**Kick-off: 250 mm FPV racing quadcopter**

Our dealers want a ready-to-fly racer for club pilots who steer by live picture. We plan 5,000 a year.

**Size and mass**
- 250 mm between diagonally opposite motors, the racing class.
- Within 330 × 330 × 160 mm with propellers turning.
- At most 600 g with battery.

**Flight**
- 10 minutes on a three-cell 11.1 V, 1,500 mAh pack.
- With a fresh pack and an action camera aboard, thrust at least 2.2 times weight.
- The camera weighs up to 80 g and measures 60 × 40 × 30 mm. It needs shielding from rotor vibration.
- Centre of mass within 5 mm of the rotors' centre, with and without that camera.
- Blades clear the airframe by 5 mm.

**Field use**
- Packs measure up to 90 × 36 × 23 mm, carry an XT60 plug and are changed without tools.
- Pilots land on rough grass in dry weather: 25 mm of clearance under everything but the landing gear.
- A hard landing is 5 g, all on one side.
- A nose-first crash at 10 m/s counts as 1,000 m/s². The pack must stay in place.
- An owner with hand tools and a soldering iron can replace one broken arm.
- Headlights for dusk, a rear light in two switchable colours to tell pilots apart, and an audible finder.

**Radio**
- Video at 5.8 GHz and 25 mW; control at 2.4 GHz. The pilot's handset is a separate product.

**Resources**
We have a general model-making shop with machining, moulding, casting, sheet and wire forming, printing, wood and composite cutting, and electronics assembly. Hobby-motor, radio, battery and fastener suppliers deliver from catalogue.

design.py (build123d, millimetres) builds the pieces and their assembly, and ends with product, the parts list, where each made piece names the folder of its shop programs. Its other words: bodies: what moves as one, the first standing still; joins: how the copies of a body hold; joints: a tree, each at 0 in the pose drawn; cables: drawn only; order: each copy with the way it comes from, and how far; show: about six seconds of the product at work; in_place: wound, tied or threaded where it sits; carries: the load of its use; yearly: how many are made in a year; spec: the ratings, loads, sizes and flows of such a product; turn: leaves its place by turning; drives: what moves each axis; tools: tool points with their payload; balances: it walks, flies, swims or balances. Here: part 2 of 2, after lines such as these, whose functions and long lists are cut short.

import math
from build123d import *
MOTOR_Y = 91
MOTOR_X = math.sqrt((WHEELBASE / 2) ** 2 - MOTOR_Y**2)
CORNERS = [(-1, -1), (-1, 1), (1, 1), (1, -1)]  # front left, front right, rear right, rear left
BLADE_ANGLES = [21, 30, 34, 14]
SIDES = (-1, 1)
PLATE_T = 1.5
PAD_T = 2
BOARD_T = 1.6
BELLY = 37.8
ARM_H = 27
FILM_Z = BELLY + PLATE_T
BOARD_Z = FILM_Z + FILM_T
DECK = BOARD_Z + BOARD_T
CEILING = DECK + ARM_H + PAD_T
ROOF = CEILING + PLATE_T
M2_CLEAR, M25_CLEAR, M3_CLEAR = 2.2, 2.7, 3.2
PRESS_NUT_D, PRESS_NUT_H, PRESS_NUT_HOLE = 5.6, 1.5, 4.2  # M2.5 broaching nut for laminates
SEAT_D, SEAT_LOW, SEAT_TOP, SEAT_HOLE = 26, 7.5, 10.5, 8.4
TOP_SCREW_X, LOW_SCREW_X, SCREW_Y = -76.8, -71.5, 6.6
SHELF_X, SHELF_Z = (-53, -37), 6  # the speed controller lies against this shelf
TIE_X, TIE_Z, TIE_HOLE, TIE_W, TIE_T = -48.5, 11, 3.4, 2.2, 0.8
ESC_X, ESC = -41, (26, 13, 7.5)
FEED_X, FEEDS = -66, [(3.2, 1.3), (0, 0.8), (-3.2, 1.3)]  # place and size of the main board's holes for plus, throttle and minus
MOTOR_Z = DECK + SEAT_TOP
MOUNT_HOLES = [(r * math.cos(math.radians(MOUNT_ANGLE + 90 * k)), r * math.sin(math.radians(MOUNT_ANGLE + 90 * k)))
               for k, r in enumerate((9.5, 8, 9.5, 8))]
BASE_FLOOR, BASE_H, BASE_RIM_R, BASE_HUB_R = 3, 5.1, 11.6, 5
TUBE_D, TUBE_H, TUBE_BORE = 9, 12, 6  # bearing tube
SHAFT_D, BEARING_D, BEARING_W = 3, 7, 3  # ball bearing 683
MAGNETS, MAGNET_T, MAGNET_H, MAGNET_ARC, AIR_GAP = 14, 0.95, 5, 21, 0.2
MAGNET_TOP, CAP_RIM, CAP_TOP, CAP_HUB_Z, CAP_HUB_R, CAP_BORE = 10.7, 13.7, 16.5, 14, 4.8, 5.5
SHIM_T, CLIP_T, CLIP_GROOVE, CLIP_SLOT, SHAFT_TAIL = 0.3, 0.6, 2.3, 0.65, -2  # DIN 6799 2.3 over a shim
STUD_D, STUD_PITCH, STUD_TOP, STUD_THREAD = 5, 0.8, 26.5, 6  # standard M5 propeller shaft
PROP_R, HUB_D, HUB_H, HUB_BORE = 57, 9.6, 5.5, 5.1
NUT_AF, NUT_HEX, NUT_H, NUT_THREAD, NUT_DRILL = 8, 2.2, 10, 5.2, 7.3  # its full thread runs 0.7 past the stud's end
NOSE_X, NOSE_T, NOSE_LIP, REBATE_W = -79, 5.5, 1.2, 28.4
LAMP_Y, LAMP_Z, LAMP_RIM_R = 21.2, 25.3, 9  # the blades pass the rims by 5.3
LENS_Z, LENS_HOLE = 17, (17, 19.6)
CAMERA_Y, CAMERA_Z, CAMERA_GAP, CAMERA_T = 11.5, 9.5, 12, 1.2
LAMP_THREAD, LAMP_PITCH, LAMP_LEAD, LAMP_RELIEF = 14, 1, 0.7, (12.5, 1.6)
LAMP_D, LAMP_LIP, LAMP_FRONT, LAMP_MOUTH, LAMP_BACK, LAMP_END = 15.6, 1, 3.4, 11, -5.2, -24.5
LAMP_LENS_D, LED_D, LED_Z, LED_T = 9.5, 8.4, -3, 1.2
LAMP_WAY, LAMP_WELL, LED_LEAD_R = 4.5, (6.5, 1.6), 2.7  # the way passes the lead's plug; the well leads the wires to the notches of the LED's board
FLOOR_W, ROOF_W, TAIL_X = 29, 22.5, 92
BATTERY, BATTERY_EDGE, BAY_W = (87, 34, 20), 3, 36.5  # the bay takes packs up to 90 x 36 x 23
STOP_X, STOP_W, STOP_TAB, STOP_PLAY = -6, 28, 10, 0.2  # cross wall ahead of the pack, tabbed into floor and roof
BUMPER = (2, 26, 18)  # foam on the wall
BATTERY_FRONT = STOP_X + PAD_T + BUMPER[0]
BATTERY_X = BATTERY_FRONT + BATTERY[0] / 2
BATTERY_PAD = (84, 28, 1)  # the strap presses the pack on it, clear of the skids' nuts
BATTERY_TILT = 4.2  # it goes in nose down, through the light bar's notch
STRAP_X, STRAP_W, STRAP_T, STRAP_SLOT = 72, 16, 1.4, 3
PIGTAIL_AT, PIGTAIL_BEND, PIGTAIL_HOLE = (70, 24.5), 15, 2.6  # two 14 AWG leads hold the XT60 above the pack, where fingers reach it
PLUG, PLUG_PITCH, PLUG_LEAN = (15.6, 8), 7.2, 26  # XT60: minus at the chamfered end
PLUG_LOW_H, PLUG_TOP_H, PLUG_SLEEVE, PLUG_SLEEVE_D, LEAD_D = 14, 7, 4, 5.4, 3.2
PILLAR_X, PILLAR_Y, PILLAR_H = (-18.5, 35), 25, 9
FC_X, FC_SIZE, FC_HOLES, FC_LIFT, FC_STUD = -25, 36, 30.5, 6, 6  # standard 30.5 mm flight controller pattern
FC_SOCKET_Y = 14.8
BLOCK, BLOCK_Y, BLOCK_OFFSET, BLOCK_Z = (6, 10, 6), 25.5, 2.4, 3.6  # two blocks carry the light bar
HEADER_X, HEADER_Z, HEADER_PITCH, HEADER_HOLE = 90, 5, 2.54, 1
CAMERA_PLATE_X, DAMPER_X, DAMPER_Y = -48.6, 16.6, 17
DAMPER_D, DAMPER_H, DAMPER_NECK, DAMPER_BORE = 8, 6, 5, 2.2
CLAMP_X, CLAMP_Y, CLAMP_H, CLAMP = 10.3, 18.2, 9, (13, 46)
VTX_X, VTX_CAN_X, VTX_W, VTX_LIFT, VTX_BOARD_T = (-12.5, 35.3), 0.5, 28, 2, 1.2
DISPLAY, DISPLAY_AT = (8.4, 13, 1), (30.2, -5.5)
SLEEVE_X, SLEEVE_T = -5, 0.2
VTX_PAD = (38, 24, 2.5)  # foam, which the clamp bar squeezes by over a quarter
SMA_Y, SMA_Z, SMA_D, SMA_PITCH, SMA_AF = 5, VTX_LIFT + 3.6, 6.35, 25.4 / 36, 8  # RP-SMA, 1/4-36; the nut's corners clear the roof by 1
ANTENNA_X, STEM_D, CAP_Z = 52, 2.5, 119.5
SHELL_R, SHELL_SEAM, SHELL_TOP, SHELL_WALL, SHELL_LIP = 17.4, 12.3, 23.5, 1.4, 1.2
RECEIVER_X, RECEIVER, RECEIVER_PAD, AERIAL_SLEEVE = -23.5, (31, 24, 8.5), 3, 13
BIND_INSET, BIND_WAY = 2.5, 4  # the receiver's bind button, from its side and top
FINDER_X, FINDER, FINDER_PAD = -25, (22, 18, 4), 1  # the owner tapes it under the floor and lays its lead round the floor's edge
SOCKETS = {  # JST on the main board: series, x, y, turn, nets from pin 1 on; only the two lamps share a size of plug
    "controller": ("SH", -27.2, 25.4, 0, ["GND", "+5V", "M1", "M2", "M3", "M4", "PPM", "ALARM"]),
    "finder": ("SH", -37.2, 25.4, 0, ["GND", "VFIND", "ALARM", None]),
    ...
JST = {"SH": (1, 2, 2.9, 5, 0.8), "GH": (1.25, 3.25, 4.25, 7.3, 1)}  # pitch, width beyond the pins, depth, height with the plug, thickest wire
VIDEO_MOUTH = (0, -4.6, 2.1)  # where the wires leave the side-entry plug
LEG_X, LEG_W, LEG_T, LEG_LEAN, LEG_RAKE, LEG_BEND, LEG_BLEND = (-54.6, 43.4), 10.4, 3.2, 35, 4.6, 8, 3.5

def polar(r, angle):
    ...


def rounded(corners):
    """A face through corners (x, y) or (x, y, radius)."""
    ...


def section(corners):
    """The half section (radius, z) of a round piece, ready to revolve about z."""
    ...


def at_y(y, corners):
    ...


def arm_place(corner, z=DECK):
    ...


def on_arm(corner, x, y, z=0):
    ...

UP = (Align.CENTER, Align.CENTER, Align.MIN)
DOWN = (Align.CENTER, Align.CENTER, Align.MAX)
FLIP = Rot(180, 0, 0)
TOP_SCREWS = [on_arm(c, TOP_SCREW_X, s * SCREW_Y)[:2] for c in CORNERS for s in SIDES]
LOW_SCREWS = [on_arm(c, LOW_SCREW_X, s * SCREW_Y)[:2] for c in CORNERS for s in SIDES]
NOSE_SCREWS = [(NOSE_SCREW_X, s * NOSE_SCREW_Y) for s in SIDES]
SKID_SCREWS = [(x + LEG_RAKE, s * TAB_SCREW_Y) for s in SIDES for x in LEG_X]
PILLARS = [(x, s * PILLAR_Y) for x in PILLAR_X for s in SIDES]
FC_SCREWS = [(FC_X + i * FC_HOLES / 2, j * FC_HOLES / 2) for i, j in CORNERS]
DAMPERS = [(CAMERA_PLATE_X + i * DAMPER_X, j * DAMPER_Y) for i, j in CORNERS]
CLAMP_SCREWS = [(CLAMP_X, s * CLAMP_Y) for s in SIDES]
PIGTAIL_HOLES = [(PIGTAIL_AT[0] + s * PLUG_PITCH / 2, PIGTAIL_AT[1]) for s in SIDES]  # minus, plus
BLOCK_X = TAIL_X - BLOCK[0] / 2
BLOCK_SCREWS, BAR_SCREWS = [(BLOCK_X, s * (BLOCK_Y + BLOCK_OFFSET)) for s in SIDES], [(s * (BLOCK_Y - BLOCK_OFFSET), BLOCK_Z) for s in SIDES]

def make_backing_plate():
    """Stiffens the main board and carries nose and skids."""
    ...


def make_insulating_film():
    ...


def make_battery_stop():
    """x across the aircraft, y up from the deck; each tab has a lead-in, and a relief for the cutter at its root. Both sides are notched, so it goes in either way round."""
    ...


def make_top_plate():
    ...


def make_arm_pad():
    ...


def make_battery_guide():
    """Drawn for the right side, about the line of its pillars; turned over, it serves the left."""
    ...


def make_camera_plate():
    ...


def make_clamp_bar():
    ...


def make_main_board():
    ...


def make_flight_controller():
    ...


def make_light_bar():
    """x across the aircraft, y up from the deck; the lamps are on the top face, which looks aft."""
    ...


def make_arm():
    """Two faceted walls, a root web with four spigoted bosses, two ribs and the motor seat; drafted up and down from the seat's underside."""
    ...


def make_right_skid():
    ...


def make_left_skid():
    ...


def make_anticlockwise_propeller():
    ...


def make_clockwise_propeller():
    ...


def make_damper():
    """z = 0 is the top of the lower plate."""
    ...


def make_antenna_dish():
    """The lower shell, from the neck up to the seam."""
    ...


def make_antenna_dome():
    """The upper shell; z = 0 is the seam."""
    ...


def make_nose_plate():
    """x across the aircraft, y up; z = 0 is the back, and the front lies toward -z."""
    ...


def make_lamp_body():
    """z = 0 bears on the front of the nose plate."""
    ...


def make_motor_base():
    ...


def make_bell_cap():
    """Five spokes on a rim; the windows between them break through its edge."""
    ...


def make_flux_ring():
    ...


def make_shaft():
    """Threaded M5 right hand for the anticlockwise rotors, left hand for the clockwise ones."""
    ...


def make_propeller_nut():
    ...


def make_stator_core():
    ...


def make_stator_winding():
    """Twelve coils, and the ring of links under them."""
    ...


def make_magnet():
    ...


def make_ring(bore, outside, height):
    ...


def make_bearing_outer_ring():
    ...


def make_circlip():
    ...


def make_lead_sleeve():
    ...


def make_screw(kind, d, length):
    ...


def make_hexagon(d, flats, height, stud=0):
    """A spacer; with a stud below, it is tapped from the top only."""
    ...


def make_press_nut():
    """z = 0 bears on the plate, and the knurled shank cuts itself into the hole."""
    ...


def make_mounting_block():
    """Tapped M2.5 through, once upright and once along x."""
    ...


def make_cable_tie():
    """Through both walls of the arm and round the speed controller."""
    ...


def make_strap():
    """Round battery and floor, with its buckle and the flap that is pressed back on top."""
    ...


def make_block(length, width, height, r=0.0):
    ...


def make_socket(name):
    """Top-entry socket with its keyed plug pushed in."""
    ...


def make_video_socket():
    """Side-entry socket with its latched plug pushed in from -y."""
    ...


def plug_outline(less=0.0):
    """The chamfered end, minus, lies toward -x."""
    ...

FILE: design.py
def make_battery_socket():
    with BuildPart() as socket:
        extrude(plug_outline(), PLUG_LOW_H)
        extrude(Pos(0, 0, PLUG_LOW_H - 7) * plug_outline(0.8), 7, mode=Mode.SUBTRACT)
        with Locations(*[(0, s * PLUG[1] / 2, z) for s in SIDES for z in (1.5, 3.5, 5.5)]):
            Box(9, 0.8, 0.8, mode=Mode.SUBTRACT)
    return socket.part


def make_pigtail_lead(side):
    """The minus (-1) or plus (1) lead of the XT60 socket: tinned end, bend and sleeve; z = 0 is the top of the main board."""
    hinge = Axis((PIGTAIL_BEND - side * PLUG_PITCH / 2, 0, 0), (0, 1, 0))
    with BuildPart() as wire:
        with BuildSketch() as insulation:
            Circle(LEAD_D / 2)
        revolve(insulation.sketch, hinge, PLUG_LEAN)
        Cylinder(PIGTAIL_HOLE / 2 - 0.15, BOARD_T + 0.8, align=DOWN)
        add(Solid.make_cylinder(PLUG_SLEEVE_D / 2, PLUG_SLEEVE).rotate(hinge, PLUG_LEAN))
    return wire.part


def make_battery_plug():
    with BuildPart() as plug:
        extrude(plug_outline(), PLUG_TOP_H)
        extrude(plug_outline(0.78), -6.8)
        with Locations(*[(0, s * PLUG[1] / 2, z) for s in SIDES for z in (1.5, 3.5, 5.5)]):
            Box(9, 0.8, 0.8, mode=Mode.SUBTRACT)
    return plug.part


def make_balance_plug():
    """JST XH, four pins."""
    with BuildPart() as plug:
        Box(4, 12.3, 7.5, align=UP)
        with Locations(*[(0, (k - 1.5) * 2.5, 7.5) for k in range(4)]):
            Box(2, 1.7, 3, align=DOWN, mode=Mode.SUBTRACT)
        with Locations(*[(-2, s * 4.5, 0) for s in SIDES]):
            Box(1.4, 1, 7.5, align=UP)
    return plug.part


def make_header():
    """Three pins, bent from the main board into the light bar."""
    pin, reach = 0.64, TAIL_X + BOARD_T + 1 - HEADER_X
    with BuildPart() as header:
        Box(2.5, 3 * HEADER_PITCH, 2.5, align=UP)
        for k in (-1, 0, 1):
            extrude(at_y(k * HEADER_PITCH, [(-pin / 2, -3), (pin / 2, -3), (pin / 2, HEADER_Z - pin / 2), (reach, HEADER_Z - pin / 2), (reach, HEADER_Z + pin / 2),
                                            (-pin / 2, HEADER_Z + pin / 2, pin)]), pin / 2, both=True)
    return header.part


def make_camera():
    """Board, lens holder and M12 lens; z = 0 is the board's front, and it looks toward -z."""
    with BuildPart() as camera:
        Box(28, 25, CAMERA_T, align=UP)
        with Locations(*[(s * CAMERA_Y, CAMERA_Z - LENS_Z) for s in SIDES]):
            Hole(M2_CLEAR / 2)
        Box(14, 14, CAMERA_T + 1.2, align=UP)
        Box(15, 15, 4, align=DOWN)
        revolve(section([(0, 0), (7, 0), (7, -9), (6, -9), (6, -12), (6.6, -12), (6.6, -16.4, 0.5), (4.6, -16.4), (3.2, -15.8), (3.2, -15.5), (3.6, -15.5), (3.6, -14.5), (0, -14.5)]), Axis.Z)
    return camera.part


def make_camera_glass():
    with BuildPart() as glass:
        revolve(section([(0, -14.5), (3.6, -14.5), (3.6, -15.5), (3, -15.5), (1.6, -16, 6), (0, -16)]), Axis.Z)
    return glass.part


def make_lamp_led():
    """Emitter on a metal-core board; each wire comes up through a notch in the edge to its solder tag on the front."""
    with BuildPart() as led:
        Cylinder(LED_D / 2 - 0.1, LED_T, align=UP)
        with GridLocations(0, LED_D, 1, 2):
            Box(1.2, 4.4, LED_T, align=UP, mode=Mode.SUBTRACT)
        with Locations((0, 0, LED_T)):
            Box(3.5, 3.5, 1.2, align=UP)
            with GridLocations(0, 2 * LED_LEAD_R, 1, 2):
                Box(2.6, 1.2, 0.4, align=UP)
    return led.part


def make_lamp_lens():
    r = LAMP_LENS_D / 2 - 0.03
    with BuildPart() as lens:
        revolve(section([(0, 0), (r, 0), (r, LAMP_FRONT), (2.4, LAMP_FRONT + 1.4, 6), (0, LAMP_FRONT + 1.4)]), Axis.Z)
    return lens.part


def make_transmitter_board():
    """z = 0 is the roof."""
    with BuildPart() as board:
        with Locations((sum(VTX_X) / 2, 0, VTX_LIFT)):
            Box(VTX_X[1] - VTX_X[0], VTX_W, VTX_BOARD_T, align=UP)
    return board.part


def make_transmitter_shield():
    """The can, with the window of the channel display."""
    top = CLAMP_H - SLEEVE_T
    with BuildPart() as shield:
        with Locations(((VTX_CAN_X + VTX_X[1]) / 2, 0, top)):
            Box(VTX_X[1] - VTX_CAN_X, VTX_W - 0.6, top - VTX_LIFT - VTX_BOARD_T, align=DOWN)
        fillet(shield.edges().group_by(Axis.Z)[-1], 0.4)
        with Locations((*DISPLAY_AT, top)):
            Box(*DISPLAY[:2], DISPLAY[2] + 0.2, align=DOWN, mode=Mode.SUBTRACT)
    return shield.part


def make_transmitter_sleeve():
    """Clear film, shrunk over board and shield."""
    with BuildPart() as sleeve:
        with BuildSketch(Plane.YZ.offset(SLEEVE_X)):
            with Locations((0, (VTX_LIFT - SLEEVE_T + CLAMP_H) / 2)):
                RectangleRounded(VTX_W + 2 * SLEEVE_T, CLAMP_H - VTX_LIFT + SLEEVE_T, 2 * SLEEVE_T)
                Rectangle(VTX_W, CLAMP_H - VTX_LIFT - SLEEVE_T, mode=Mode.SUBTRACT)
        extrude(amount=VTX_X[1] - SLEEVE_X)
    return sleeve.part


def make_transmitter_plugs():
    """The supply and video sockets with their plugs, and the two chokes beside them, on one carrier."""
    with BuildPart() as plugs:
        with Locations((VTX_X[0] + 4, 0, VTX_LIFT + VTX_BOARD_T)):
            Box(5, VTX_W - 4, 0.6, align=UP)
            Box(8, 14, 5.2, align=UP)
            with Locations((-3, -3, 0.8), (-3, 3.5, 0.8)):
                Box(8, 5.4, 3.4, align=UP)
                Box(5, 2, 5.6, align=UP)
            with Locations(*[(-0.6, s * 10.6, 0) for s in SIDES]):
                add(make_block(5.2, 5.2, 5, 0.9))
    return plugs.part


def make_transmitter_jack():
    with BuildPart() as jack:
        Box(6.4, 6.4, 1.6, align=UP)
        Cylinder(SMA_D / 2, 11, align=UP)
    return jack.part


def make_antenna_elbow():
    """z along the coupling, from the transmitter's end; the stem leaves along -x."""
    reach = ANTENNA_X - VTX_X[1]
    with BuildPart() as elbow:
        with BuildSketch(Plane.XY.offset(6.5)):
            RegularPolygon(SMA_AF / 2, 6, major_radius=False, rotation=30)
        extrude(amount=5.5)
        with Locations((0, 0, 6.5)):
            Cylinder(2.3, reach - 6.5, align=UP)
            Cylinder(SMA_D / 2, 4.5, align=UP, mode=Mode.SUBTRACT)
        with Locations((0, 0, reach)):
            Box(6.4, 6.4, 6.4)
            Cylinder(2.2, 4.6, rotation=(0, -90, 0), align=UP)
    return elbow.part


def make_antenna_stem():
    """Coaxial cable with its sleeve; z = 0 is the top of the elbow."""
    with BuildPart() as stem:
        Cylinder(1.8, 7.5, align=UP)
        Cylinder(STEM_D / 2, CAP_Z + 12 - STEM_Z, align=UP)
    return stem.part


def make_antenna_lobes():
    """Three bent wires on a ferrule."""
    loop = Plane.XY.rotated((36, 0, 0)) * (rounded([(0, 0), (12.4, 0, 1), (*polar(15, 50), 10), (*polar(12.4, 100), 1)])
                                           - rounded([(0.8, 0.8), (11.5, 0.8, 0.4), (*polar(13.9, 50), 9), (*polar(11.5, 96), 0.4)]))
    with BuildPart() as lobes:
        Cylinder(1.8, 3.4, align=UP)
        for k in range(3):
            extrude((Pos(0, 0, 2) * loop).rotate(Axis.Z, 120 * k), 0.4, both=True)
        Cylinder(STEM_D / 2 + 0.05, 2, align=UP, mode=Mode.SUBTRACT)
    return lobes.part


def make_receiver():
    """A case of two shells: the seam, a latch window in each side, and the bind button at the back."""
    length, width, height = RECEIVER
    with BuildPart() as receiver:
        add(make_block(*RECEIVER, 0.8))
        with BuildSketch(Plane.XY.offset(height / 2)):
            Rectangle(length + 1, width + 1)
            RectangleRounded(length - 0.6, width - 0.6, 0.5, mode=Mode.SUBTRACT)
        extrude(amount=0.15, both=True, mode=Mode.SUBTRACT)
        with Locations(*[(length / 2 - 6.8, s * width / 2, 2) for s in SIDES]):
            Box(4.5, 0.8, 1.8, mode=Mode.SUBTRACT)
        with Locations((length / 2, BIND_INSET - width / 2, height - BIND_INSET)):
            Cylinder(1.2, 1.5, rotation=(0, 90, 0), align=UP)
    return receiver.part


def make_finder():
    """Battery display and finder with two buzzers and a lamp, hung by its back."""
    with BuildPart() as finder:
        Box(*FINDER[:2], 1.5, align=DOWN)
        with GridLocations(10.5, 0, 2, 1):
            Cylinder(4.5, FINDER[2], align=DOWN)
        with Locations((0, -6.5)):
            Box(3.2, 2.8, 3.2, align=DOWN)
    return finder.part


# ================================================================ places
STEM_Z = ROOF + SMA_Z + 4.6
GUIDE_Z, FC_Z, BATTERY_Z = DECK + PILLAR_H, DECK + FC_LIFT, DECK + BATTERY_PAD[2]
RECEIVER_Z = CEILING - RECEIVER_PAD - RECEIVER[2]
FINDER_Z = BOARD_Z - FINDER_PAD
PLUG_FOOT = Location((PIGTAIL_AT[0] + PIGTAIL_BEND, PIGTAIL_AT[1], DECK), (0, PLUG_LEAN, 0)) * Pos(-PIGTAIL_BEND, 0, PLUG_SLEEVE)
PLUG_WAY = PLUG_FOOT.z_axis.direction
PLUG_SLEEVES = [PLUG_FOOT * Pos(s * PLUG_PITCH / 2, 0, PLUG_LOW_H + PLUG_TOP_H) for s in SIDES]  # minus, plus
BALANCE, AERIAL_AT = Location((86, -9.5, 69), (0, -35, 0)), (82, -13.7, BATTERY_Z + BATTERY[2] + STRAP_T + 0.6)
CLOCKWISE, ANTICLOCKWISE = (0, 2), (1, 3)
ARMS = [arm_place(c) for c in CORNERS]
MOTORS = [arm_place(c, MOTOR_Z) for c in CORNERS]
ROTORS = [Location((c[0] * MOTOR_X, c[1] * MOTOR_Y, MOTOR_Z), (0, 0, a)) for c, a in zip(CORNERS, BLADE_ANGLES)]
BEARINGS = [m * Pos(0, 0, z) for m in MOTORS for z in (0, TUBE_H - BEARING_W)]
AFT = Location(Plane((0, 0, 0), x_dir=(0, 1, 0), z_dir=(1, 0, 0)))
NOSE = Pos(NOSE_X, 0, BOARD_Z) * AFT
LAMPS = [NOSE * Pos(s * LAMP_Y, LAMP_Z, -NOSE_T) * FLIP for s in SIDES]
CAMERA = NOSE * Pos(0, LENS_Z, CAMERA_GAP)
SMA = Location((VTX_X[1], SMA_Y, ROOF + SMA_Z), (0, 90, 0))
SOCKET_AT = {name: Location((x, y, DECK), (0, 0, turn)) for name, (_, x, y, turn, _) in SOCKETS.items()}
FC_SOCKET_AT = Pos(SOCKET_AT["controller"].position.X, FC_SOCKET_Y, FC_Z + BOARD_T)

if __name__ == "__main__":
    arm, pad, guide, damper, lamp_body = make_arm(), make_arm_pad(), make_battery_guide(), make_damper(), make_lamp_body()
    base, cap, ring, shaft, nut = make_motor_base(), make_bell_cap(), make_flux_ring(), make_shaft(), make_propeller_nut()
    core, winding, magnet, clip, sleeve = make_stator_core(), make_stator_winding(), make_magnet(), make_circlip(), make_lead_sleeve()
    outer, inner, shim = make_bearing_outer_ring(), make_ring(SHAFT_D, 4.3, BEARING_W), make_ring(SHAFT_D + 0.05, 4.4, SHIM_T)
    cw, ccw, tie, esc = make_clockwise_propeller(), make_anticlockwise_propeller(), make_cable_tie(), make_block(*ESC, 1.5)
    roof_screw, floor_screw, m3_screw, m2_screw = make_screw("cap", 2.5, 10), make_screw("button", 2.5, 10), make_screw("button", 3, 6), make_screw("cap", 2, 5)
    button_screw, clamp_screw, pan_screw = make_screw("button", 2.5, 6), make_screw("cap", 2.5, 14), make_screw("pan", 2, 5)
    press_nut, fc_nut, pillar, camera_spacer = make_press_nut(), make_hexagon(3, 5.5, 2.4), make_hexagon(2, 4, PILLAR_H), make_hexagon(2, 4, CAMERA_GAP, 3)
    fc_spacer, clamp_spacer = make_hexagon(3, 5.5, FC_LIFT, FC_STUD), make_hexagon(M25_CLEAR, 5, CLAMP_H)
    block, led, lens = make_mounting_block(), make_lamp_led(), make_lamp_lens()
    harness_socket, lamp_socket, plug_sleeve = make_socket("controller"), make_socket("left lamp"), make_ring(LEAD_D + 0.2, PLUG_SLEEVE_D, PLUG_SLEEVE)
    assembly = Compound(children=[
        Pos(0, 0, BELLY) * make_backing_plate(),  # Backing plate-1
        Pos(0, 0, FILM_Z) * make_insulating_film(),  # Insulating film-1
        Pos(0, 0, BOARD_Z) * make_main_board(),  # Main board-1
        Pos(0, 0, CEILING) * make_top_plate(),  # Top plate-1
        *[a * arm for a in ARMS],  # Arm
        *[a * Pos(TOP_SCREW_X, 0, ARM_H) * pad for a in ARMS],  # Arm pad
        *[Pos(*p, ROOF) * roof_screw for p in TOP_SCREWS],  # Roof screw
        *[Pos(*p, BELLY) * FLIP * floor_screw for p in LOW_SCREWS],  # Floor screw
        Pos(0, 0, 0) * make_left_skid(),  # Left skid-1
        Pos(0, 0, 0) * make_right_skid(),  # Right skid-1
        *[Pos(*p, BELLY - LEG_T) * FLIP * button_screw for p in SKID_SCREWS],  # Skid screw
        *[Pos(*p, FILM_Z) * press_nut for p in SKID_SCREWS],  # Skid nut
        *[m * base for m in MOTORS],  # Motor base
        *[m * core for m in MOTORS],  # Stator core
        *[m * winding for m in MOTORS],  # Stator winding
        *[b * outer for b in BEARINGS],  # Bearing outer ring
        *[b * inner for b in BEARINGS],  # Bearing inner ring
        *[r * cap for r in ROTORS],  # Bell cap
        *[r * ring for r in ROTORS],  # Flux ring
        *[r * Rot(0, 0, 360 / MAGNETS * k) * magnet for r in ROTORS for k in range(MAGNETS)],  # Magnet
        *[ROTORS[k] * shaft for k in CLOCKWISE],  # Left-hand shaft
        *[ROTORS[k] * shaft for k in ANTICLOCKWISE],  # Right-hand shaft
        *[m * Pos(0, 0, -SHIM_T) * shim for m in MOTORS],  # Brass washer
        *[m * Pos(0, 0, -SHIM_T - CLIP_T) * clip for m in MOTORS],  # Circlip
        *[a * Pos(*p, SEAT_LOW) * FLIP * m3_screw for a in ARMS for p in MOUNT_HOLES],  # Motor screw
        *[m * Pos(-11.8, 0, 1.4) * sleeve for m in MOTORS],  # Lead sleeve
        ROTORS[0] * Pos(0, 0, CAP_TOP) * cw,  # Front clockwise propeller-1
        ROTORS[1] * Pos(0, 0, CAP_TOP) * ccw,  # Front anticlockwise propeller-1
        ROTORS[2] * Pos(0, 0, CAP_TOP) * cw,  # Rear clockwise propeller-1
        ROTORS[3] * Pos(0, 0, CAP_TOP) * ccw,  # Rear anticlockwise propeller-1
        *[ROTORS[k] * Pos(0, 0, CAP_TOP + HUB_H) * nut for k in CLOCKWISE],  # Left-hand nut
        *[ROTORS[k] * Pos(0, 0, CAP_TOP + HUB_H) * nut for k in ANTICLOCKWISE],  # Right-hand nut
        *[a * Pos(ESC_X, 0, SHELF_Z - ESC[2]) * esc for a in ARMS],  # Speed controller
        *[a * Pos(TIE_X, 0, 0) * Rot(0, 0, 90 + 90 * c[1]) * tie for a, c in zip(ARMS, CORNERS)],  # Cable tie
        NOSE * make_nose_plate(),  # Nose plate-1
        *[Pos(*p, BELLY) * FLIP * m2_screw for p in NOSE_SCREWS],  # Lower nose screw
        *[Pos(*p, ROOF) * m2_screw for p in NOSE_SCREWS],  # Upper nose screw
        *[p * lamp_body for p in LAMPS],  # Lamp body
        *[p * Pos(0, 0, LED_Z) * led for p in LAMPS],  # Lamp LED
        *[p * lens for p in LAMPS],  # Lamp lens
        CAMERA * make_camera(),  # Camera-1
        CAMERA * make_camera_glass(),  # Camera glass-1
        *[NOSE * Pos(s * CAMERA_Y, CAMERA_Z) * camera_spacer for s in SIDES],  # Camera spacer
        *[NOSE * Pos(s * CAMERA_Y, CAMERA_Z, CAMERA_GAP + CAMERA_T) * pan_screw for s in SIDES],  # Camera screw
        *[Pos(*p, DECK) * pillar for p in PILLARS],  # Guide pillar
        *[Pos(*p, BOARD_Z) * FLIP * pan_screw for p in PILLARS],  # Pillar screw
        Pos(0, -PILLAR_Y, GUIDE_Z + PLATE_T) * FLIP * guide,  # Battery guide-1
        Pos(0, PILLAR_Y, GUIDE_Z) * guide,  # Battery guide-2
        *[Pos(*p, GUIDE_Z + PLATE_T) * m2_screw for p in PILLARS],  # Guide screw
        Pos(FC_X, 0, FC_Z) * make_flight_controller(),  # Flight controller-1
        *[Pos(*p, FC_Z) * FLIP * fc_spacer for p in FC_SCREWS],  # Controller spacer
        *[Pos(*p, BOARD_Z) * FLIP * m3_screw for p in FC_SCREWS],  # Controller screw
        *[Pos(*p, FC_Z + BOARD_T) * fc_nut for p in FC_SCREWS],  # Controller nut
        *[place * harness_socket for place in (SOCKET_AT["controller"], FC_SOCKET_AT)],  # Eight-pin socket
        SOCKET_AT["finder"] * make_socket("finder"),  # Four-pin socket-1
        SOCKET_AT["receiver"] * make_socket("receiver"),  # Three-pin socket-1
        *[SOCKET_AT[name] * lamp_socket for name in ("left lamp", "right lamp")],  # Two-pin socket
        SOCKET_AT["camera"] * make_socket("camera"),  # Camera socket-1
        SOCKET_AT["video"] * make_video_socket(),  # Video socket-1
        Pos(TAIL_X, 0, DECK) * AFT * make_light_bar(),  # Light bar-1
        Pos(HEADER_X, 0, DECK) * make_header(),  # Light bar header-1
        *[Pos(BLOCK_X, s * BLOCK_Y, DECK) * Rot(0, 0, 90 + 90 * s) * block for s in SIDES],  # Mounting block
        *[Pos(*p, BELLY) * FLIP * button_screw for p in BLOCK_SCREWS],  # Block screw
        *[Pos(TAIL_X, 0, DECK) * AFT * Pos(*p, BOARD_T) * button_screw for p in BAR_SCREWS],  # Light bar screw
        Pos(STOP_X, 0, DECK) * AFT * make_battery_stop(),  # Battery stop-1
        Pos(BATTERY_FRONT - BUMPER[0] / 2, 0, BATTERY_Z + (BATTERY[2] - BUMPER[2]) / 2) * make_block(*BUMPER),  # Battery bumper-1
        Pos(BATTERY_X, 0, DECK) * make_block(*BATTERY_PAD),  # Battery pad-1
        Pos(BATTERY_X, 0, BATTERY_Z) * make_block(*BATTERY, BATTERY_EDGE),  # Battery-1
        Pos(STRAP_X, 0, DECK) * make_strap(),  # Battery strap-1
        Pos(*PIGTAIL_HOLES[0], DECK) * make_pigtail_lead(-1),  # Minus lead-1

        Pos(*PIGTAIL_HOLES[1], DECK) * make_pigtail_lead(1),  # Plus lead-1
        PLUG_FOOT * make_battery_socket(),  # Battery socket-1
        PLUG_FOOT * Pos(0, 0, PLUG_LOW_H) * make_battery_plug(),  # Battery plug-1
        *[place * plug_sleeve for place in PLUG_SLEEVES],  # Plug sleeve
        BALANCE * make_balance_plug(),  # Balance plug-1
        Location(AERIAL_AT, (0, 90, 0)) * make_ring(1, 3.6, AERIAL_SLEEVE),  # Aerial sleeve-1
        *[Pos(*p, ROOF) * damper for p in DAMPERS],  # Damper
        Pos(CAMERA_PLATE_X, 0, ROOF + DAMPER_H) * make_camera_plate(),  # Camera plate-1
        Pos(RECEIVER_X, 0, CEILING - RECEIVER_PAD) * make_block(24, 16, RECEIVER_PAD),  # Receiver pad-1
        Pos(RECEIVER_X, 0, RECEIVER_Z) * make_receiver(),  # Receiver-1
        Pos(FINDER_X, 0, FINDER_Z) * make_block(*FINDER[:2], FINDER_PAD),  # Finder pad-1
        Pos(FINDER_X, 0, FINDER_Z) * make_finder(),  # Finder-1
        Pos((SLEEVE_X + VTX_X[1]) / 2, 0, ROOF) * make_block(*VTX_PAD),  # Transmitter pad-1
        Pos(0, 0, ROOF) * make_transmitter_board(),  # Transmitter board-1
        Pos(0, 0, ROOF) * make_transmitter_shield(),  # Transmitter shield-1
        Pos(*DISPLAY_AT, ROOF + CLAMP_H - SLEEVE_T - 0.2 - DISPLAY[2]) * make_block(*DISPLAY),  # Transmitter display-1
        Pos(0, 0, ROOF) * make_transmitter_sleeve(),  # Transmitter sleeve-1
        Pos(0, 0, ROOF) * make_transmitter_plugs(),  # Transmitter plugs-1
        SMA * make_transmitter_jack(),  # Transmitter jack-1
        *[Pos(*p, ROOF) * clamp_spacer for p in CLAMP_SCREWS],  # Clamp spacer
        Pos(CLAMP_X, 0, ROOF + CLAMP_H) * make_clamp_bar(),  # Clamp bar-1
        *[Pos(*p, CEILING) * FLIP * press_nut for p in CLAMP_SCREWS],  # Clamp nut
        *[Pos(*p, ROOF + CLAMP_H + PLATE_T) * clamp_screw for p in CLAMP_SCREWS],  # Clamp screw
        SMA * make_antenna_elbow(),  # Antenna elbow-1
        Pos(ANTENNA_X, SMA_Y, STEM_Z) * make_antenna_stem(),  # Antenna stem-1
        Pos(ANTENNA_X, SMA_Y, CAP_Z) * make_antenna_dish(),  # Antenna dish-1
        Pos(ANTENNA_X, SMA_Y, CAP_Z + 10) * make_antenna_lobes(),  # Antenna lobes-1
        Pos(ANTENNA_X, SMA_Y, CAP_Z + SHELL_SEAM) * make_antenna_dome(),  # Antenna dome-1
    ])


# ================================================================ wiring
RED, BLACK, YELLOW, GREEN, BLUE, WHITE = (c + " rubber" for c in ("#d8262c", "black", "#f0c419", "#25b58a", "#3550b5", "#f4f4f4"))


def lead(d, finish, points, start, end):
    """A wire through points; it leaves along start and arrives along end."""
    p = [Vector(q) for q in points]
    ways = [Vector(start), *((b - a).normalized() + (c - b).normalized() for a, b, c in zip(p, p[1:], p[2:])), Vector(end)]
    return {"d": d, "finish": finish, "through": [["frame", list(q), list(w.normalized())] for q, w in zip(p, ways)]}


def beside(points, k, count):
    """The way of one of several wires that run side by side; each point is (x, y, z, and the step from one wire to the next)."""
    return [Vector(p[:3]) + Vector(p[3]) * (k - (count - 1) / 2) for p in points]


def plugged(name, colours, points, start):
    """Wires side by side from a unit into the plug of its socket; colours gives each wire's pin."""
    series, *_, nets = SOCKETS[name]
    pitch, _, _, height, d = JST[series]
    mouth, end = (VIDEO_MOUTH, NX) if name == "video" else ((0, 0, height), NZ)
    pin_at = lambda pin: (SOCKET_AT[name] * Pos(mouth) * Pos((pin - (len(nets) + 1) / 2) * pitch, 0)).position
    return [lead(d, colour, beside(points, k, len(colours)) + [pin_at(pin)], start, end) for k, (pin, colour) in enumerate(colours.items())]


def arm_leads(c):
    inward = Vector(on_arm(c, -1, 0)) - Vector(on_arm(c, 0, 0))
    down, esc_z, esc_in, esc_out = Vector(NZ), SHELF_Z - ESC[2] / 2, ESC_X - ESC[0] / 2, ESC_X + ESC[0] / 2
    phases = [lead(1.3, BLACK, [on_arm(c, x, y, z) for x, z in ((-7.3, 14.9), (-11.5, 12), (-14, 11.9), (-17.3, 11.85), (-22.5, 7.7), (esc_out, esc_z))], inward + down * 1.4, inward)
              for y in (-1.45, 0, 1.45)]
    feeds = [lead(d, finish, [on_arm(c, x, y, z) for x, z in ((esc_in, esc_z + 0.8), (FEED_X + 4.6, 5.7), (FEED_X, 0))], inward - down * 1.1, down)
             for d, finish, (y, _) in zip((1.8, 1, 1.8), (RED, WHITE, BLACK), FEEDS)]
    return phases + feeds


def battery_leads():
    """From the pack over its tail into the XT60 plug: minus to the chamfered end, plus to the square one."""
    loops = ([(BATTERY_END, -4, 52), (93, -4, 57), (93.5, -3, 73), (88.5, 19, 80.5)],
             [(BATTERY_END, 0.5, 53.5), (92.5, -0.5, 57.5), (95.5, 3.5, 75.5), (93, 19, 78.5)])
    return [lead(LEAD_D, colour, [*loop, sleeve.position + PLUG_WAY * PLUG_SLEEVE, sleeve.position], X, -PLUG_WAY) for colour, loop, sleeve in zip((BLACK, RED), loops, PLUG_SLEEVES)]


X, Y, Z, NX, NY, NZ = (1, 0, 0), (0, 1, 0), (0, 0, 1), (-1, 0, 0), (0, -1, 0), (0, 0, -1)
BATTERY_END, LAMP_AXIS, LED_X = BATTERY_FRONT + BATTERY[0], BOARD_Z + LAMP_Z, NOSE_X - NOSE_T - LED_Z - LED_T
VTX_MOUTH, VTX_MOUTH_Z, RECEIVER_END, HARNESS_X = VTX_X[0] - 3, ROOF + VTX_LIFT + 3.7, RECEIVER_X - RECEIVER[0] / 2, FC_SOCKET_AT.position.X
cables = [
    *[wire for c in CORNERS for wire in arm_leads(c)],
    *battery_leads(),
    *[lead(1, colour, beside([(BATTERY_END, -8.4, 57.5, (0, 1.1, 0)), (89.8, -8.2, 62.5, (0, 1.1, 0)), (*BALANCE.position, (0, 2.5, 0))], k, 4), X, BALANCE.z_axis.direction)
      for k, colour in enumerate((RED, RED, RED, BLACK))],
    *plugged("video", {3: YELLOW, 2: RED, 1: BLACK}, [
        (VTX_MOUTH, 3.5, VTX_MOUTH_Z, (0, 1.4, 0)), (-28, 6.5, 81.5, (0, 1.4, 0.2)), (-42.5, 6, 84.5, (0, 0.8, 1.2)), (-49.5, -1, 85.5, (0, 0, 1.4)), (-41.5, -8, 84.5, (0.2, 0, 1.4)),
        (-21, -12.5, 80, (0.8, 0, 1.2)), (-7.6, -16.2, 71, (1.9, 0, 0)), (1, -21, 66.5, (0.3, 0, 1.4)), (17, -24.5, 66, (0, 0, 1.4)), (27.5, -29, 61, (1.4, 0, 0.4)),
        (23.5, -33.5, 50, (1, 0, -1)), (11.5, -29, 43.6, (0.4, -1.3, 0))], NX),
    *plugged("video", {5: RED, 4: BLACK}, [
        (VTX_MOUTH, -3, VTX_MOUTH_Z, (0, 1.4, 0)), (-22, -5, 76, (-0.6, 1.3, 0)), (-24, -10.5, 74.4, (-1.4, 0, 0)), (-16.5, -16.5, 71, (-1.5, 0, -0.6)), (-9, -19, 65.6, (-0.5, -1.3, 0)),
        (8, -24, 63, (0, -1.4, 0)), (17, -31, 56, (0, -1.4, 0)), (17, -30.5, 47.5, (0, -1.4, 0)), (10, -23.8, 43.6, (0.4, -1.3, 0))], NX),
    *plugged("camera", {1: BLACK, 2: RED, 3: YELLOW}, [(NOSE_X + CAMERA_GAP + CAMERA_T + 1.2, 0, 56, (0, 1.25, 0))], X),
    # The lamps are in series; pin 1 of each socket is the anode
    *[wire for s, name in zip(SIDES, ("left lamp", "right lamp")) for wire in plugged(name, {1: RED, 2: BLACK}, [
        (LED_X, s * LAMP_Y, LAMP_AXIS, (0, 0, -2 * s * LED_LEAD_R)), *[(x, s * LAMP_Y, LAMP_AXIS, (0, 0, -s * apart)) for x, apart in ((-76.5, 1.4), (-73, 1), (-61.5, 1))],
        (-57.8, s * 20, LAMP_AXIS - 0.6, (0, 0, -s * 0.9)), (-56.5, s * 14, 61, (0, 0.7, -s * 0.6))], X)],
    *plugged("controller", dict(enumerate((BLACK, RED, WHITE, BLUE, YELLOW, GREEN, WHITE, BLUE), 1)), [
        (HARNESS_X, FC_SOCKET_Y, FC_Z + BOARD_T + JST["SH"][3], X), (HARNESS_X, 19, 57.5, X), (HARNESS_X, 24, 53.5, X)], Z),
    *plugged("receiver", {3: GREEN, 2: YELLOW, 1: BLUE}, [  # with two coils of slack
        (RECEIVER_END, -6, 62, Y), (-43, -11, 60, (1, 0.3, 0)), (-37, -18.5, 57, (0.3, 0, 1)), (-27.5, -20.4, 53.5, (0.8, 0, 0.8)), (-25.5, -20.8, 46.5, (1, 0, -0.6)),
        (-30.5, -21.2, 43.6, (0, 0, -1)), (-34.5, -21.6, 48.5, (-1, 0, 0)), (-30, -23.4, 52.5, (0, 0, 1.2)), (-25, -25.4, 48.3, (1, 0, 0)), (-28.5, -29, 44, (0.5, 0, -0.8)),
        (-33.8, -32.5, 47, (1, 0, -0.3)), (-36.2, -29.2, 50.2, X)], NX),
    *plugged("finder", {1: BLACK, 2: RED, 3: WHITE}, [
        (FINDER_X - 6, FINDER[1] / 2 - 2.5, FINDER_Z - 1.5, X), (-31.5, 14, 36.2, X), (-33.6, 27.5, 36.7, X), (-34.8, 31.8, 40.5, X), (-36.2, 32.2, 46.6, X), (-37.3, 28.6, 49.6, X)], (0, 1, -0.5)),
    lead(1, "grey rubber", [(-12, -RECEIVER[1] / 2, 61), (-9, -24, 62.5), (6, -26, 68), (24, -24, 68.6), (40, -15, 65.5), (STRAP_X - STRAP_W, *AERIAL_AT[1:]), AERIAL_AT,
                            Vector(AERIAL_AT) + (AERIAL_SLEEVE, 0, 0)], NY, X),
]


# ================================================================ product
def copies(name, count, first=1):
    return [f"{name}-{k}" for k in range(first, first + count)]


def made(folder, material, finish, **more):
    return {"folder": folder, "material": material, "finish": finish, **more}


def bought(name, finish, material, grams, *threads, **more):
    return {"bought": name, "finish": finish, "material": material, "grams": grams, **({"threads": list(threads)} if threads else {}), **more}


def thread(male, d, pitch, z0, z1):
    return {"male": male, "d": d, "pitch": pitch, "from": [0, 0, z0], "to": [0, 0, z1]}


def black_screw(name):
    return {"bought": name, "finish": "blackened steel"}


def put(names, way, travel=30):
    return {"put": [names] if isinstance(names, str) else names, "from": list(way), "travel": travel}


ROTOR_NAMES = ["front left rotor", "front right rotor", "rear right rotor", "rear left rotor"]
SHAFTS = ["Left-hand shaft-1", "Right-hand shaft-1", "Left-hand shaft-2", "Right-hand shaft-2"]
NUTS = ["Left-hand nut-1", "Right-hand nut-1", "Left-hand nut-2", "Right-hand nut-2"]
PROPELLERS = ["Front clockwise propeller-1", "Front anticlockwise propeller-1", "Rear clockwise propeller-1", "Rear anticlockwise propeller-1"]
SOCKET_COPIES = ["Eight-pin socket-1", "Four-pin socket-1", "Three-pin socket-1", *copies("Two-pin socket", 2), "Camera socket-1", "Video socket-1"]
TRANSMITTER = [f"Transmitter {part}-1" for part in ("board", "shield", "display", "sleeve", "plugs", "jack")]
LAMINATE, ALUMINIUM, CARBON, BLACK_ALUMINIUM = "phenolic laminate", "aluminium 6061-T6", "#2b2c2e plastic", "#1d1d20 anodised aluminium"
ORANGE, LIME = "#ff8f4d plastic", "#72e85c plastic"
MOTOR = "brushless outrunner motor 2204, 2300 rpm/V, 11.1 V 12 A, balanced, with M5 shaft, two of each hand"
VTX = "video transmitter 5.8 GHz 25 mW, 12 V 1.2 W, RP-SMA"
COAX = "coaxial stem RG405 50 ohm with RP-SMA elbow plug"
FPV_CAMERA = "board camera 800 lines, 12 V 0.8 W, M12 lens"
PACK = "LiPo battery 3S 11.1 V 1500 mAh 35C with XT60 and JST XH balance lead"
PIGTAIL = "XT60 socket 60 A on two 14 AWG leads"
STUD, NUT = thread(True, STUD_D, STUD_PITCH, STUD_TOP, STUD_TOP - STUD_THREAD), thread(False, STUD_D, STUD_PITCH, 0, NUT_THREAD)
FORMING = thread(True, 2.5, -0.45, 0, -10)
MOUNT_THREADS = [{**thread(False, 3, 0.5, 0, 0), "from": [*p, 0], "to": [*p, BASE_FLOOR]} for p in MOUNT_HOLES]
PRESS_NUT = bought("knurled broaching nut M2.5 for 1.5 mm laminate", "zinc steel", "steel", 0.3, thread(False, 2.5, 0.45, PRESS_NUT_H, 0.05 - PLATE_T))
BLOCK_THREADS = [{**thread(False, 2.5, 0.45, 0, 0), "from": a, "to": b} for a, b in (
    ([0, -BLOCK_OFFSET, 0], [0, -BLOCK_OFFSET, BLOCK[2]]), ([-BLOCK[0] / 2, BLOCK_OFFSET, BLOCK_Z], [BLOCK[0] / 2, BLOCK_OFFSET, BLOCK_Z]))]


def magnets(k):
    return copies("Magnet", MAGNETS, MAGNETS * k + 1)


def rotor_parts(k):
    n = k + 1
    return [f"Bell cap-{n}", f"Flux ring-{n}", *magnets(k), SHAFTS[k], *copies("Bearing inner ring", 2, 2 * k + 1), f"Brass washer-{n}", f"Circlip-{n}"]


def arm_steps(k):
    """Puts a motor and its speed controller on their arm."""
    n, aside = k + 1, Vector(on_arm(CORNERS[k], -1, 0)) - Vector(on_arm(CORNERS[k], 0, 0))
    motor = [f"Motor base-{n}", f"Stator core-{n}", f"Stator winding-{n}", *copies("Bearing outer ring", 2, 2 * k + 1), *rotor_parts(k)]
    return {"group": f"arm {n}", "steps": [
        {"put": [f"Arm-{n}"]}, put(motor, Z), put(copies("Motor screw", 4, 4 * k + 1), NZ), put(f"Lead sleeve-{n}", aside + Vector(0, 0, 0.35), 6),
        put(f"Speed controller-{n}", NZ), {"put": [f"Cable tie-{n}"], "in_place": "tied"}]}


product = {
    "name": "250 mm FPV racing quadcopter",
    "yearly": 5000,
    "pieces": {
        "Backing plate": made("backing_plate", LAMINATE, CARBON),
        "Top plate": made("top_plate", LAMINATE, CARBON),
        "Arm pad": made("arm_pad", LAMINATE, CARBON),
        "Battery guide": made("battery_guide", LAMINATE, CARBON),
        "Battery stop": made("battery_stop", LAMINATE, CARBON),
        "Camera plate": made("camera_plate", LAMINATE, CARBON),
        "Clamp bar": made("clamp_bar", LAMINATE, CARBON),
        "Insulating film": made("insulating_film", "PET", "black plastic"),
        "Main board": made("main_board", "FR4", "black plastic"),
        "Flight controller": made("flight_controller", "FR4", "black plastic"),
        "Light bar": made("light_bar", "FR4", "black plastic"),
        "Arm": made("arm", "PA6-GF30", "#dc3530 plastic"),
        "Left skid": made("left_skid", "PA6", "white plastic"),
        "Right skid": made("right_skid", "PA6", "white plastic"),
        "Front clockwise propeller": made("clockwise_propeller", "PA6", ORANGE),
        "Rear clockwise propeller": made("clockwise_propeller", "PA6", LIME),
        "Front anticlockwise propeller": made("anticlockwise_propeller", "PA6", ORANGE),
        "Rear anticlockwise propeller": made("anticlockwise_propeller", "PA6", LIME),
        "Damper": made("damper", "silicone", "#ee3b33 rubber"),
        "Antenna dish": made("antenna_dish", "ASA", "white plastic"),
        "Antenna dome": made("antenna_dome", "ASA", "white plastic"),
        "Nose plate": made("nose_plate", ALUMINIUM, "#e98a42 anodised aluminium"),
        "Lamp body": made("lamp_body", ALUMINIUM, BLACK_ALUMINIUM, threads=[thread(True, LAMP_THREAD, LAMP_PITCH, LAMP_BACK, -LAMP_RELIEF[1])]),
        # Motor, camera, pigtail, transmitter and coaxial stem are each one bought unit, drawn in parts for their finishes
        "Motor base": bought(MOTOR, BLACK_ALUMINIUM, "aluminium", 4, *MOUNT_THREADS),
        "Stator core": bought(MOTOR, "steel", "electrical steel", 5),
        "Stator winding": bought(MOTOR, "copper", "copper", 4.2),
        "Bearing outer ring": bought(MOTOR, "steel", "steel", 0.3),
        "Bearing inner ring": bought(MOTOR, "steel", "steel", 0.15),
        "Bell cap": bought(MOTOR, BLACK_ALUMINIUM, "aluminium", 2.2),
        "Flux ring": bought(MOTOR, "blackened steel", "steel", 3.1),
        "Magnet": bought(MOTOR, "nickel", "neodymium", 0.15),
        "Left-hand shaft": bought(MOTOR, "stainless steel", "stainless steel", 3.1, STUD),
        "Right-hand shaft": bought(MOTOR, "stainless steel", "stainless steel", 3.1, STUD),
        "Brass washer": bought(MOTOR, "brass", "brass", 0.02),
        "Circlip": bought(MOTOR, "blackened steel", "steel", 0.08),
        "Left-hand nut": bought("domed propeller nut M5, left hand", BLACK_ALUMINIUM, "aluminium", 0.6, NUT),
        "Right-hand nut": bought("domed propeller nut M5, right hand", "aluminium", "aluminium", 0.6, NUT),
        "Lead sleeve": bought("heat-shrink sleeve 4.8 x 5.5", "black rubber", "rubber", 0.1),
        "Speed controller": bought("brushless speed controller 12 A, 11.1 V, with low-voltage cut-off, sleeved", "black plastic", "FR4", 8),
        "Cable tie": bought("nylon cable tie 2.2 x 100", "black plastic", "PA6", 0.2, flexible=True),
        "Roof screw": bought("thread-forming socket cap screw M2.5x10 for plastics", "blackened steel", "steel", 0.6, FORMING),
        "Floor screw": bought("thread-forming button head screw M2.5x10 for plastics", "blackened steel", "steel", 0.45, FORMING),
        # Screws into metal, the camera's spacers and the lamp bodies go in with thread locker, which is not drawn
        "Motor screw": black_screw("ISO7380 M3x6"),
        "Skid screw": black_screw("ISO7380 M2.5x6"),
        "Block screw": black_screw("ISO7380 M2.5x6"),
        "Light bar screw": black_screw("ISO7380 M2.5x6"),
        "Lower nose screw": black_screw("ISO4762 M2x5"),
        "Upper nose screw": black_screw("ISO4762 M2x5"),
        "Guide screw": black_screw("ISO4762 M2x5"),
        "Camera screw": black_screw("ISO7045 M2x5"),
        "Pillar screw": black_screw("ISO7045 M2x5"),
        "Controller screw": black_screw("ISO7380 M3x6"),
        "Clamp screw": black_screw("ISO4762 M2.5x14"),
        "Controller nut": bought("nylon hexagon nut M3", "black plastic", "PA6", 0.05, thread(False, 3, 0.5, 0, 2.4)),
        "Skid nut": PRESS_NUT,
        "Clamp nut": PRESS_NUT,
        "Mounting block": bought("aluminium mounting block 6 x 10 x 6, M2.5 both ways", BLACK_ALUMINIUM, "aluminium", 0.8, *BLOCK_THREADS),
        "Guide pillar": bought("aluminium spacer M2 x 9", BLACK_ALUMINIUM, "aluminium", 0.3, thread(False, 2, 0.4, 0, PILLAR_H)),
        "Camera spacer": bought("brass spacer M2 x 12 with 3 mm stud", "nickel", "brass", 1.3, thread(False, 2, 0.4, CAMERA_GAP, CAMERA_GAP - 5), thread(True, 2, 0.4, 0, -3)),
        "Controller spacer": bought("nylon standoff M3 x 6 with 6 mm stud", "grey plastic", "PA6", 0.18, thread(False, 3, 0.5, FC_LIFT, FC_LIFT - 5), thread(True, 3, 0.5, 0, -FC_STUD)),
        "Clamp spacer": bought("plain hexagonal nylon spacer 2.7 x 5 x 9", "#dfe3e6 plastic", "PA6", 0.15),
        "Lamp LED": bought("white LED 3 W, 3.4 V 700 mA, on a notched 8 mm metal-core board, with lead", "white plastic", "aluminium", 0.4),
        "Lamp lens": bought("frosted LED lens 9.5 mm", "white plastic", "acrylic", 0.35),
        "Camera": bought(FPV_CAMERA, "black plastic", "FR4", 11),
        "Camera glass": bought(FPV_CAMERA, "#27405e plastic", "glass", 0.1),
        # Each socket and the plug of its lead are drawn as one piece
        "Eight-pin socket": bought("JST SH socket BM08B with plug", "#f1ece0 plastic", "PA6", 0.3),
        "Four-pin socket": bought("JST SH socket BM04B with plug", "#f1ece0 plastic", "PA6", 0.2),
        "Three-pin socket": bought("JST SH socket BM03B with plug", "#f1ece0 plastic", "PA6", 0.15),
        "Two-pin socket": bought("JST SH socket BM02B with plug", "#f1ece0 plastic", "PA6", 0.1),
        "Camera socket": bought("JST GH socket BM03B with plug", "#f1ece0 plastic", "PA6", 0.25),
        "Video socket": bought("JST GH socket SM05B with plug", "black plastic", "PA6", 0.35),
        "Light bar header": bought("right-angle pin header 1 x 3, 2.54 mm", "black plastic", "brass", 0.3),
        "Battery": bought(PACK, "#14181d plastic", "lithium polymer", 122),
        "Battery pad": bought("self-adhesive non-slip pad 84 x 28 x 1", "black rubber", "foam", 0.7),
        "Battery bumper": bought("self-adhesive foam pad 26 x 18 x 2", "dark grey rubber", "foam", 0.15),
        "Battery plug": bought("XT60 plug 60 A", "#a82a35 plastic", "PA6", 3.6),
        "Battery socket": bought(PIGTAIL, "#a82a35 plastic", "PA6", 3.4),
        "Minus lead": bought(PIGTAIL, BLACK, "copper", 0.5),
        "Plus lead": bought(PIGTAIL, RED, "copper", 0.4),
        "Plug sleeve": bought("heat-shrink sleeve 6.4 x 4", "black rubber", "rubber", 0.1),
        "Balance plug": bought("JST XH balance plug, 4 pins", "white plastic", "PA6", 0.4),
        "Battery strap": bought("hook-and-loop battery strap 16 x 200 with buckle", "#2a2a2c fabric", "fabric", 3.5),
        "Receiver": bought("receiver 2.4 GHz, 6 channels, PPM, 5 V 0.2 W", "#23262a plastic", "ABS", 8),
        "Aerial sleeve": bought("heat-shrink sleeve 3.6 x 13", "white plastic", "rubber", 0.1),
        "Receiver pad": bought("double-sided foam tape 24 x 16 x 3", "dark grey rubber", "foam", 0.2),
        "Finder": bought("battery display and finder module with two buzzers, 12 V 0.4 W", "grey plastic", "FR4", 5),
        "Finder pad": bought("double-sided foam tape 22 x 18 x 1", "white rubber", "foam", 0.1),
        "Transmitter pad": bought("double-sided foam tape 38 x 24 x 2.5", "dark grey rubber", "foam", 0.2),
        "Transmitter board": bought(VTX, "#3f79b8 plastic", "FR4", 5),
        "Transmitter shield": bought(VTX, "tin", "steel", 9),
        "Transmitter display": bought(VTX, "#4a2c52 plastic", "acrylic", 0.15),
        "Transmitter sleeve": bought(VTX, "clear", "PVC", 0.6),
        "Transmitter plugs": bought(VTX, "#2c2e33 plastic", "PA6", 2),
        "Transmitter jack": bought(VTX, "gold", "brass", 2, thread(True, SMA_D, SMA_PITCH, 11, 2)),
        "Antenna elbow": bought(COAX, "gold", "brass", 4, thread(False, SMA_D, SMA_PITCH, 6.5, 11)),
        "Antenna stem": bought(COAX, "white plastic", "copper", 1.5),
        "Antenna lobes": bought("three-lobe antenna element 5.8 GHz", "copper", "copper", 0.9),
    },
    "bodies": {"frame": [], **{name: [*rotor_parts(k), PROPELLERS[k], NUTS[k]] for k, name in enumerate(ROTOR_NAMES)}},
    "joins": [
        *[join for n in range(1, 5) for join in ([f"Cable tie-{n}", f"Arm-{n}", "tie"], [f"Cable tie-{n}", f"Speed controller-{n}", "tie"],
                                                 [f"Damper-{n}", "Top plate-1", "snap"], [f"Damper-{n}", "Camera plate-1", "snap"])],
        *[[f"Lamp {part}-{n}", f"Lamp body-{n}", "glue"] for n in (1, 2) for part in ("LED", "lens")],
        *[[name, "Main board-1", "solder"] for name in (*SOCKET_COPIES, "Minus lead-1", "Plus lead-1", "Light bar header-1")],
        ["Light bar header-1", "Light bar-1", "solder"], ["Eight-pin socket-2", "Flight controller-1", "solder"],
        *[[name, "Backing plate-1", "press"] for name in copies("Skid nut", 4)], *[[name, "Top plate-1", "press"] for name in copies("Clamp nut", 2)],
        ["Battery plug-1", "Battery socket-1", "press"],  # held by its sprung pins, and pulled by hand
        ["Battery pad-1", "Main board-1", "glue"], ["Battery bumper-1", "Battery stop-1", "glue"],
        ["Battery strap-1", "Battery-1", "tie"], ["Battery strap-1", "Backing plate-1", "tie"],
        ["Receiver pad-1", "Top plate-1", "glue"], ["Receiver-1", "Receiver pad-1", "glue"], ["Finder pad-1", "Main board-1", "glue"], ["Finder-1", "Finder pad-1", "glue"],
        ["Transmitter pad-1", "Top plate-1", "glue"], ["Transmitter sleeve-1", "Transmitter pad-1", "glue"],
        ["Antenna dish-1", "Antenna stem-1", "glue"], ["Antenna lobes-1", "Antenna stem-1", "solder"], ["Antenna dome-1", "Antenna dish-1", "glue"]],
    # Each axis points so that a positive turn gives lift.
    "joints": [{"name": name, "type": "hinge", "on": "frame", "moves": name, "at": list(ROTORS[k].position), "axis": NZ if k in CLOCKWISE else Z} for k, name in enumerate(ROTOR_NAMES)],
    # 2300 rpm/V is 4.15 mN m/A: 0.03 N m takes 8 A and 0.04 N m 10.5 A. A propeller takes 0.025 N m for 3 N at 20,000 rpm, and 0.033 N m for 4 N on a full pack.
    # Each motor loses about 5 W at hover and 20 W in a burst, and its own propeller's wash cools it through the bell's windows.
    "drives": [{"joint": name, "by": [f"Stator core-{k + 1}", magnets(k)[0]], "rated": 0.03, "peak": 0.04, "speed": 120000, "brake": False} for k, name in enumerate(ROTOR_NAMES)],
    "tools": [{"on": "Camera plate-1", "at": [CAMERA_PLATE_X, 0, ROOF + DAMPER_H + PLATE_T], "payload_kg": 0.08}],
    "carries": [{"on": ["Camera plate-1"], "newtons": 0.8}],
    "balances": True,  # it flies
    # Battery rail, 11.1 V, 48 A peak: pack, two 14 AWG leads, XT60 (pulling it is the only hard stop), 14 AWG pigtail, planes of the main board.
    #   This rail has no fuse and the pack no protection circuit, as is usual on racers; the controllers cut off, and the finder sounds, at low voltage.
    #   Each motor: 12 A speed controller under its arm, 20 AWG pair and signal wire from the holes in the board's ear, three phase leads; back EMF is its only sensor.
    #   Headlights: switch and 0.66 A driver on the main board, a two-wire lead to each lamp.
    #   Light bar, 0.07 A: 0.35 A fuse, flasher, colour switch, header. Finder, 0.04 A: 0.2 A fuse, three-wire lead.
    # Video rail, 11.1 V filtered, 0.2 A, behind a 0.5 A fuse: camera by a three-wire lead, transmitter by the five wires that loop down the left side.
    # 5 V rail, 0.2 A, from the main board's converter: receiver by a three-wire lead, flight controller by the eight-wire harness,
    #   which also takes the receiver's signal in, and the four throttle signals and the alarm out.
    # 3.3 V rail, 0.06 A, from the flight controller's regulator: processor and six-axis inertial sensor.
    "cables": cables,
    "order": [
        *[arm_steps(k) for k in range(4)],
        {"group": "floor", "steps": [
            {"put": ["Main board-1"]}, put([*SOCKET_COPIES, "Light bar header-1"], Z), put(["Battery socket-1", "Minus lead-1", "Plus lead-1"], Z),
            put(copies("Guide pillar", 4), Z), put(copies("Pillar screw", 4), NZ), put(copies("Controller spacer", 4), Z), put(copies("Controller screw", 4), NZ)]},
        {"group": "stop", "steps": [{"put": ["Battery stop-1"]}, put("Battery bumper-1", X)]},
        {"group": "controller", "steps": [{"put": ["Flight controller-1"]}, put("Eight-pin socket-2", Z)]},
        {"group": "nose", "steps": [
            {"put": ["Nose plate-1"]}, put(copies("Lamp body", 2), NX, 40), put(copies("Lamp LED", 2), NX), put(copies("Lamp lens", 2), NX),
            put(copies("Camera spacer", 2), X), put(["Camera-1", "Camera glass-1"], X), put(copies("Camera screw", 2), X)]},
        {"group": "roof", "steps": [
            {"put": ["Top plate-1"]}, put(copies("Clamp nut", 2), NZ), put(copies("Damper", 4), Z), put(copies("Clamp spacer", 2), Z),
            put("Transmitter pad-1", Z), put(TRANSMITTER, Z), put("Clamp bar-1", Z), put(copies("Clamp screw", 2), Z),
            put("Receiver pad-1", NZ), put("Receiver-1", NZ)]},
        {"group": "antenna", "steps": [{"put": ["Antenna elbow-1", "Antenna stem-1"]}, put("Antenna dish-1", Z), put("Antenna lobes-1", Z), put("Antenna dome-1", Z)]},
        {"put": ["Backing plate-1"]}, put(copies("Skid nut", 4), Z), put("Insulating film-1", Z), put("@floor", Z),
        put(copies("Mounting block", 2), X), put(copies("Block screw", 2), NZ), put("Light bar-1", X), put(copies("Light bar screw", 2), X),
        put("@controller", Z), put(copies("Controller nut", 4), Z), put(copies("Battery guide", 2), Z), put(copies("Guide screw", 4), Z),
        *[step for k in range(4) for step in (put(f"@arm {k + 1}", Z, 60), put(copies("Floor screw", 2, 2 * k + 1), NZ))],
        put(["Left skid-1", "Right skid-1"], NZ), put(copies("Skid screw", 4), NZ), put("Battery pad-1", Z), put("@stop", Z),
        put("@nose", Z, 60), put(copies("Lower nose screw", 2), NZ), put(copies("Arm pad", 4), Z), put("@roof", Z, 60),
        put([*copies("Roof screw", 8), *copies("Upper nose screw", 2)], Z), put("Camera plate-1", Z), put("@antenna", X),
        {**put("Battery-1", (polar(1, BATTERY_TILT)[0], 0, polar(1, BATTERY_TILT)[1]), 110), "turn": {"at": [BATTERY_FRONT, 0, BATTERY_Z + BATTERY[2]], "axis": NY, "angle": BATTERY_TILT}},
        # Plug, sleeves and balance plug come fitted to the pack's leads, and the aerial's sleeve to the receiver's
        {"put": ["Battery strap-1"], "in_place": "threaded"}, put("Battery plug-1", PLUG_WAY), put(copies("Plug sleeve", 2), PLUG_WAY), put("Balance plug-1", Z),
        put("Aerial sleeve-1", X), put("Finder pad-1", NZ), put("Finder-1", NZ), put(PROPELLERS, Z), put(NUTS, Z)],
    "show": [
        {"light": True, "seconds": 0.5},
        *[{"move": dict(zip(ROTOR_NAMES, turned)), "seconds": 1.1, "steady": True} for turned in (
            (360, 360, 360, 360), (1440, 1440, 1440, 1440), (2160, 2160, 2880, 2880), (3600, 2880, 3600, 4320), (5040, 3600, 5040, 5040))]],
    "spec": {
        "grams": 532,
        "size": [None, None, 143], "volts": 11.1, "run_hours": 0.17,
        "loads": [*[{"on": f"Motor base-{k + 1}", "newtons": 4, "way": Z, "at": list(MOTORS[k].position)} for k in range(4)],
                  {"on": "Battery stop-1", "newtons": 122, "way": NX, "at": [STOP_X + PAD_T, 0, BATTERY_Z + BATTERY[2] / 2]}],  # the pack, nose in at 10 m/s
    },
}
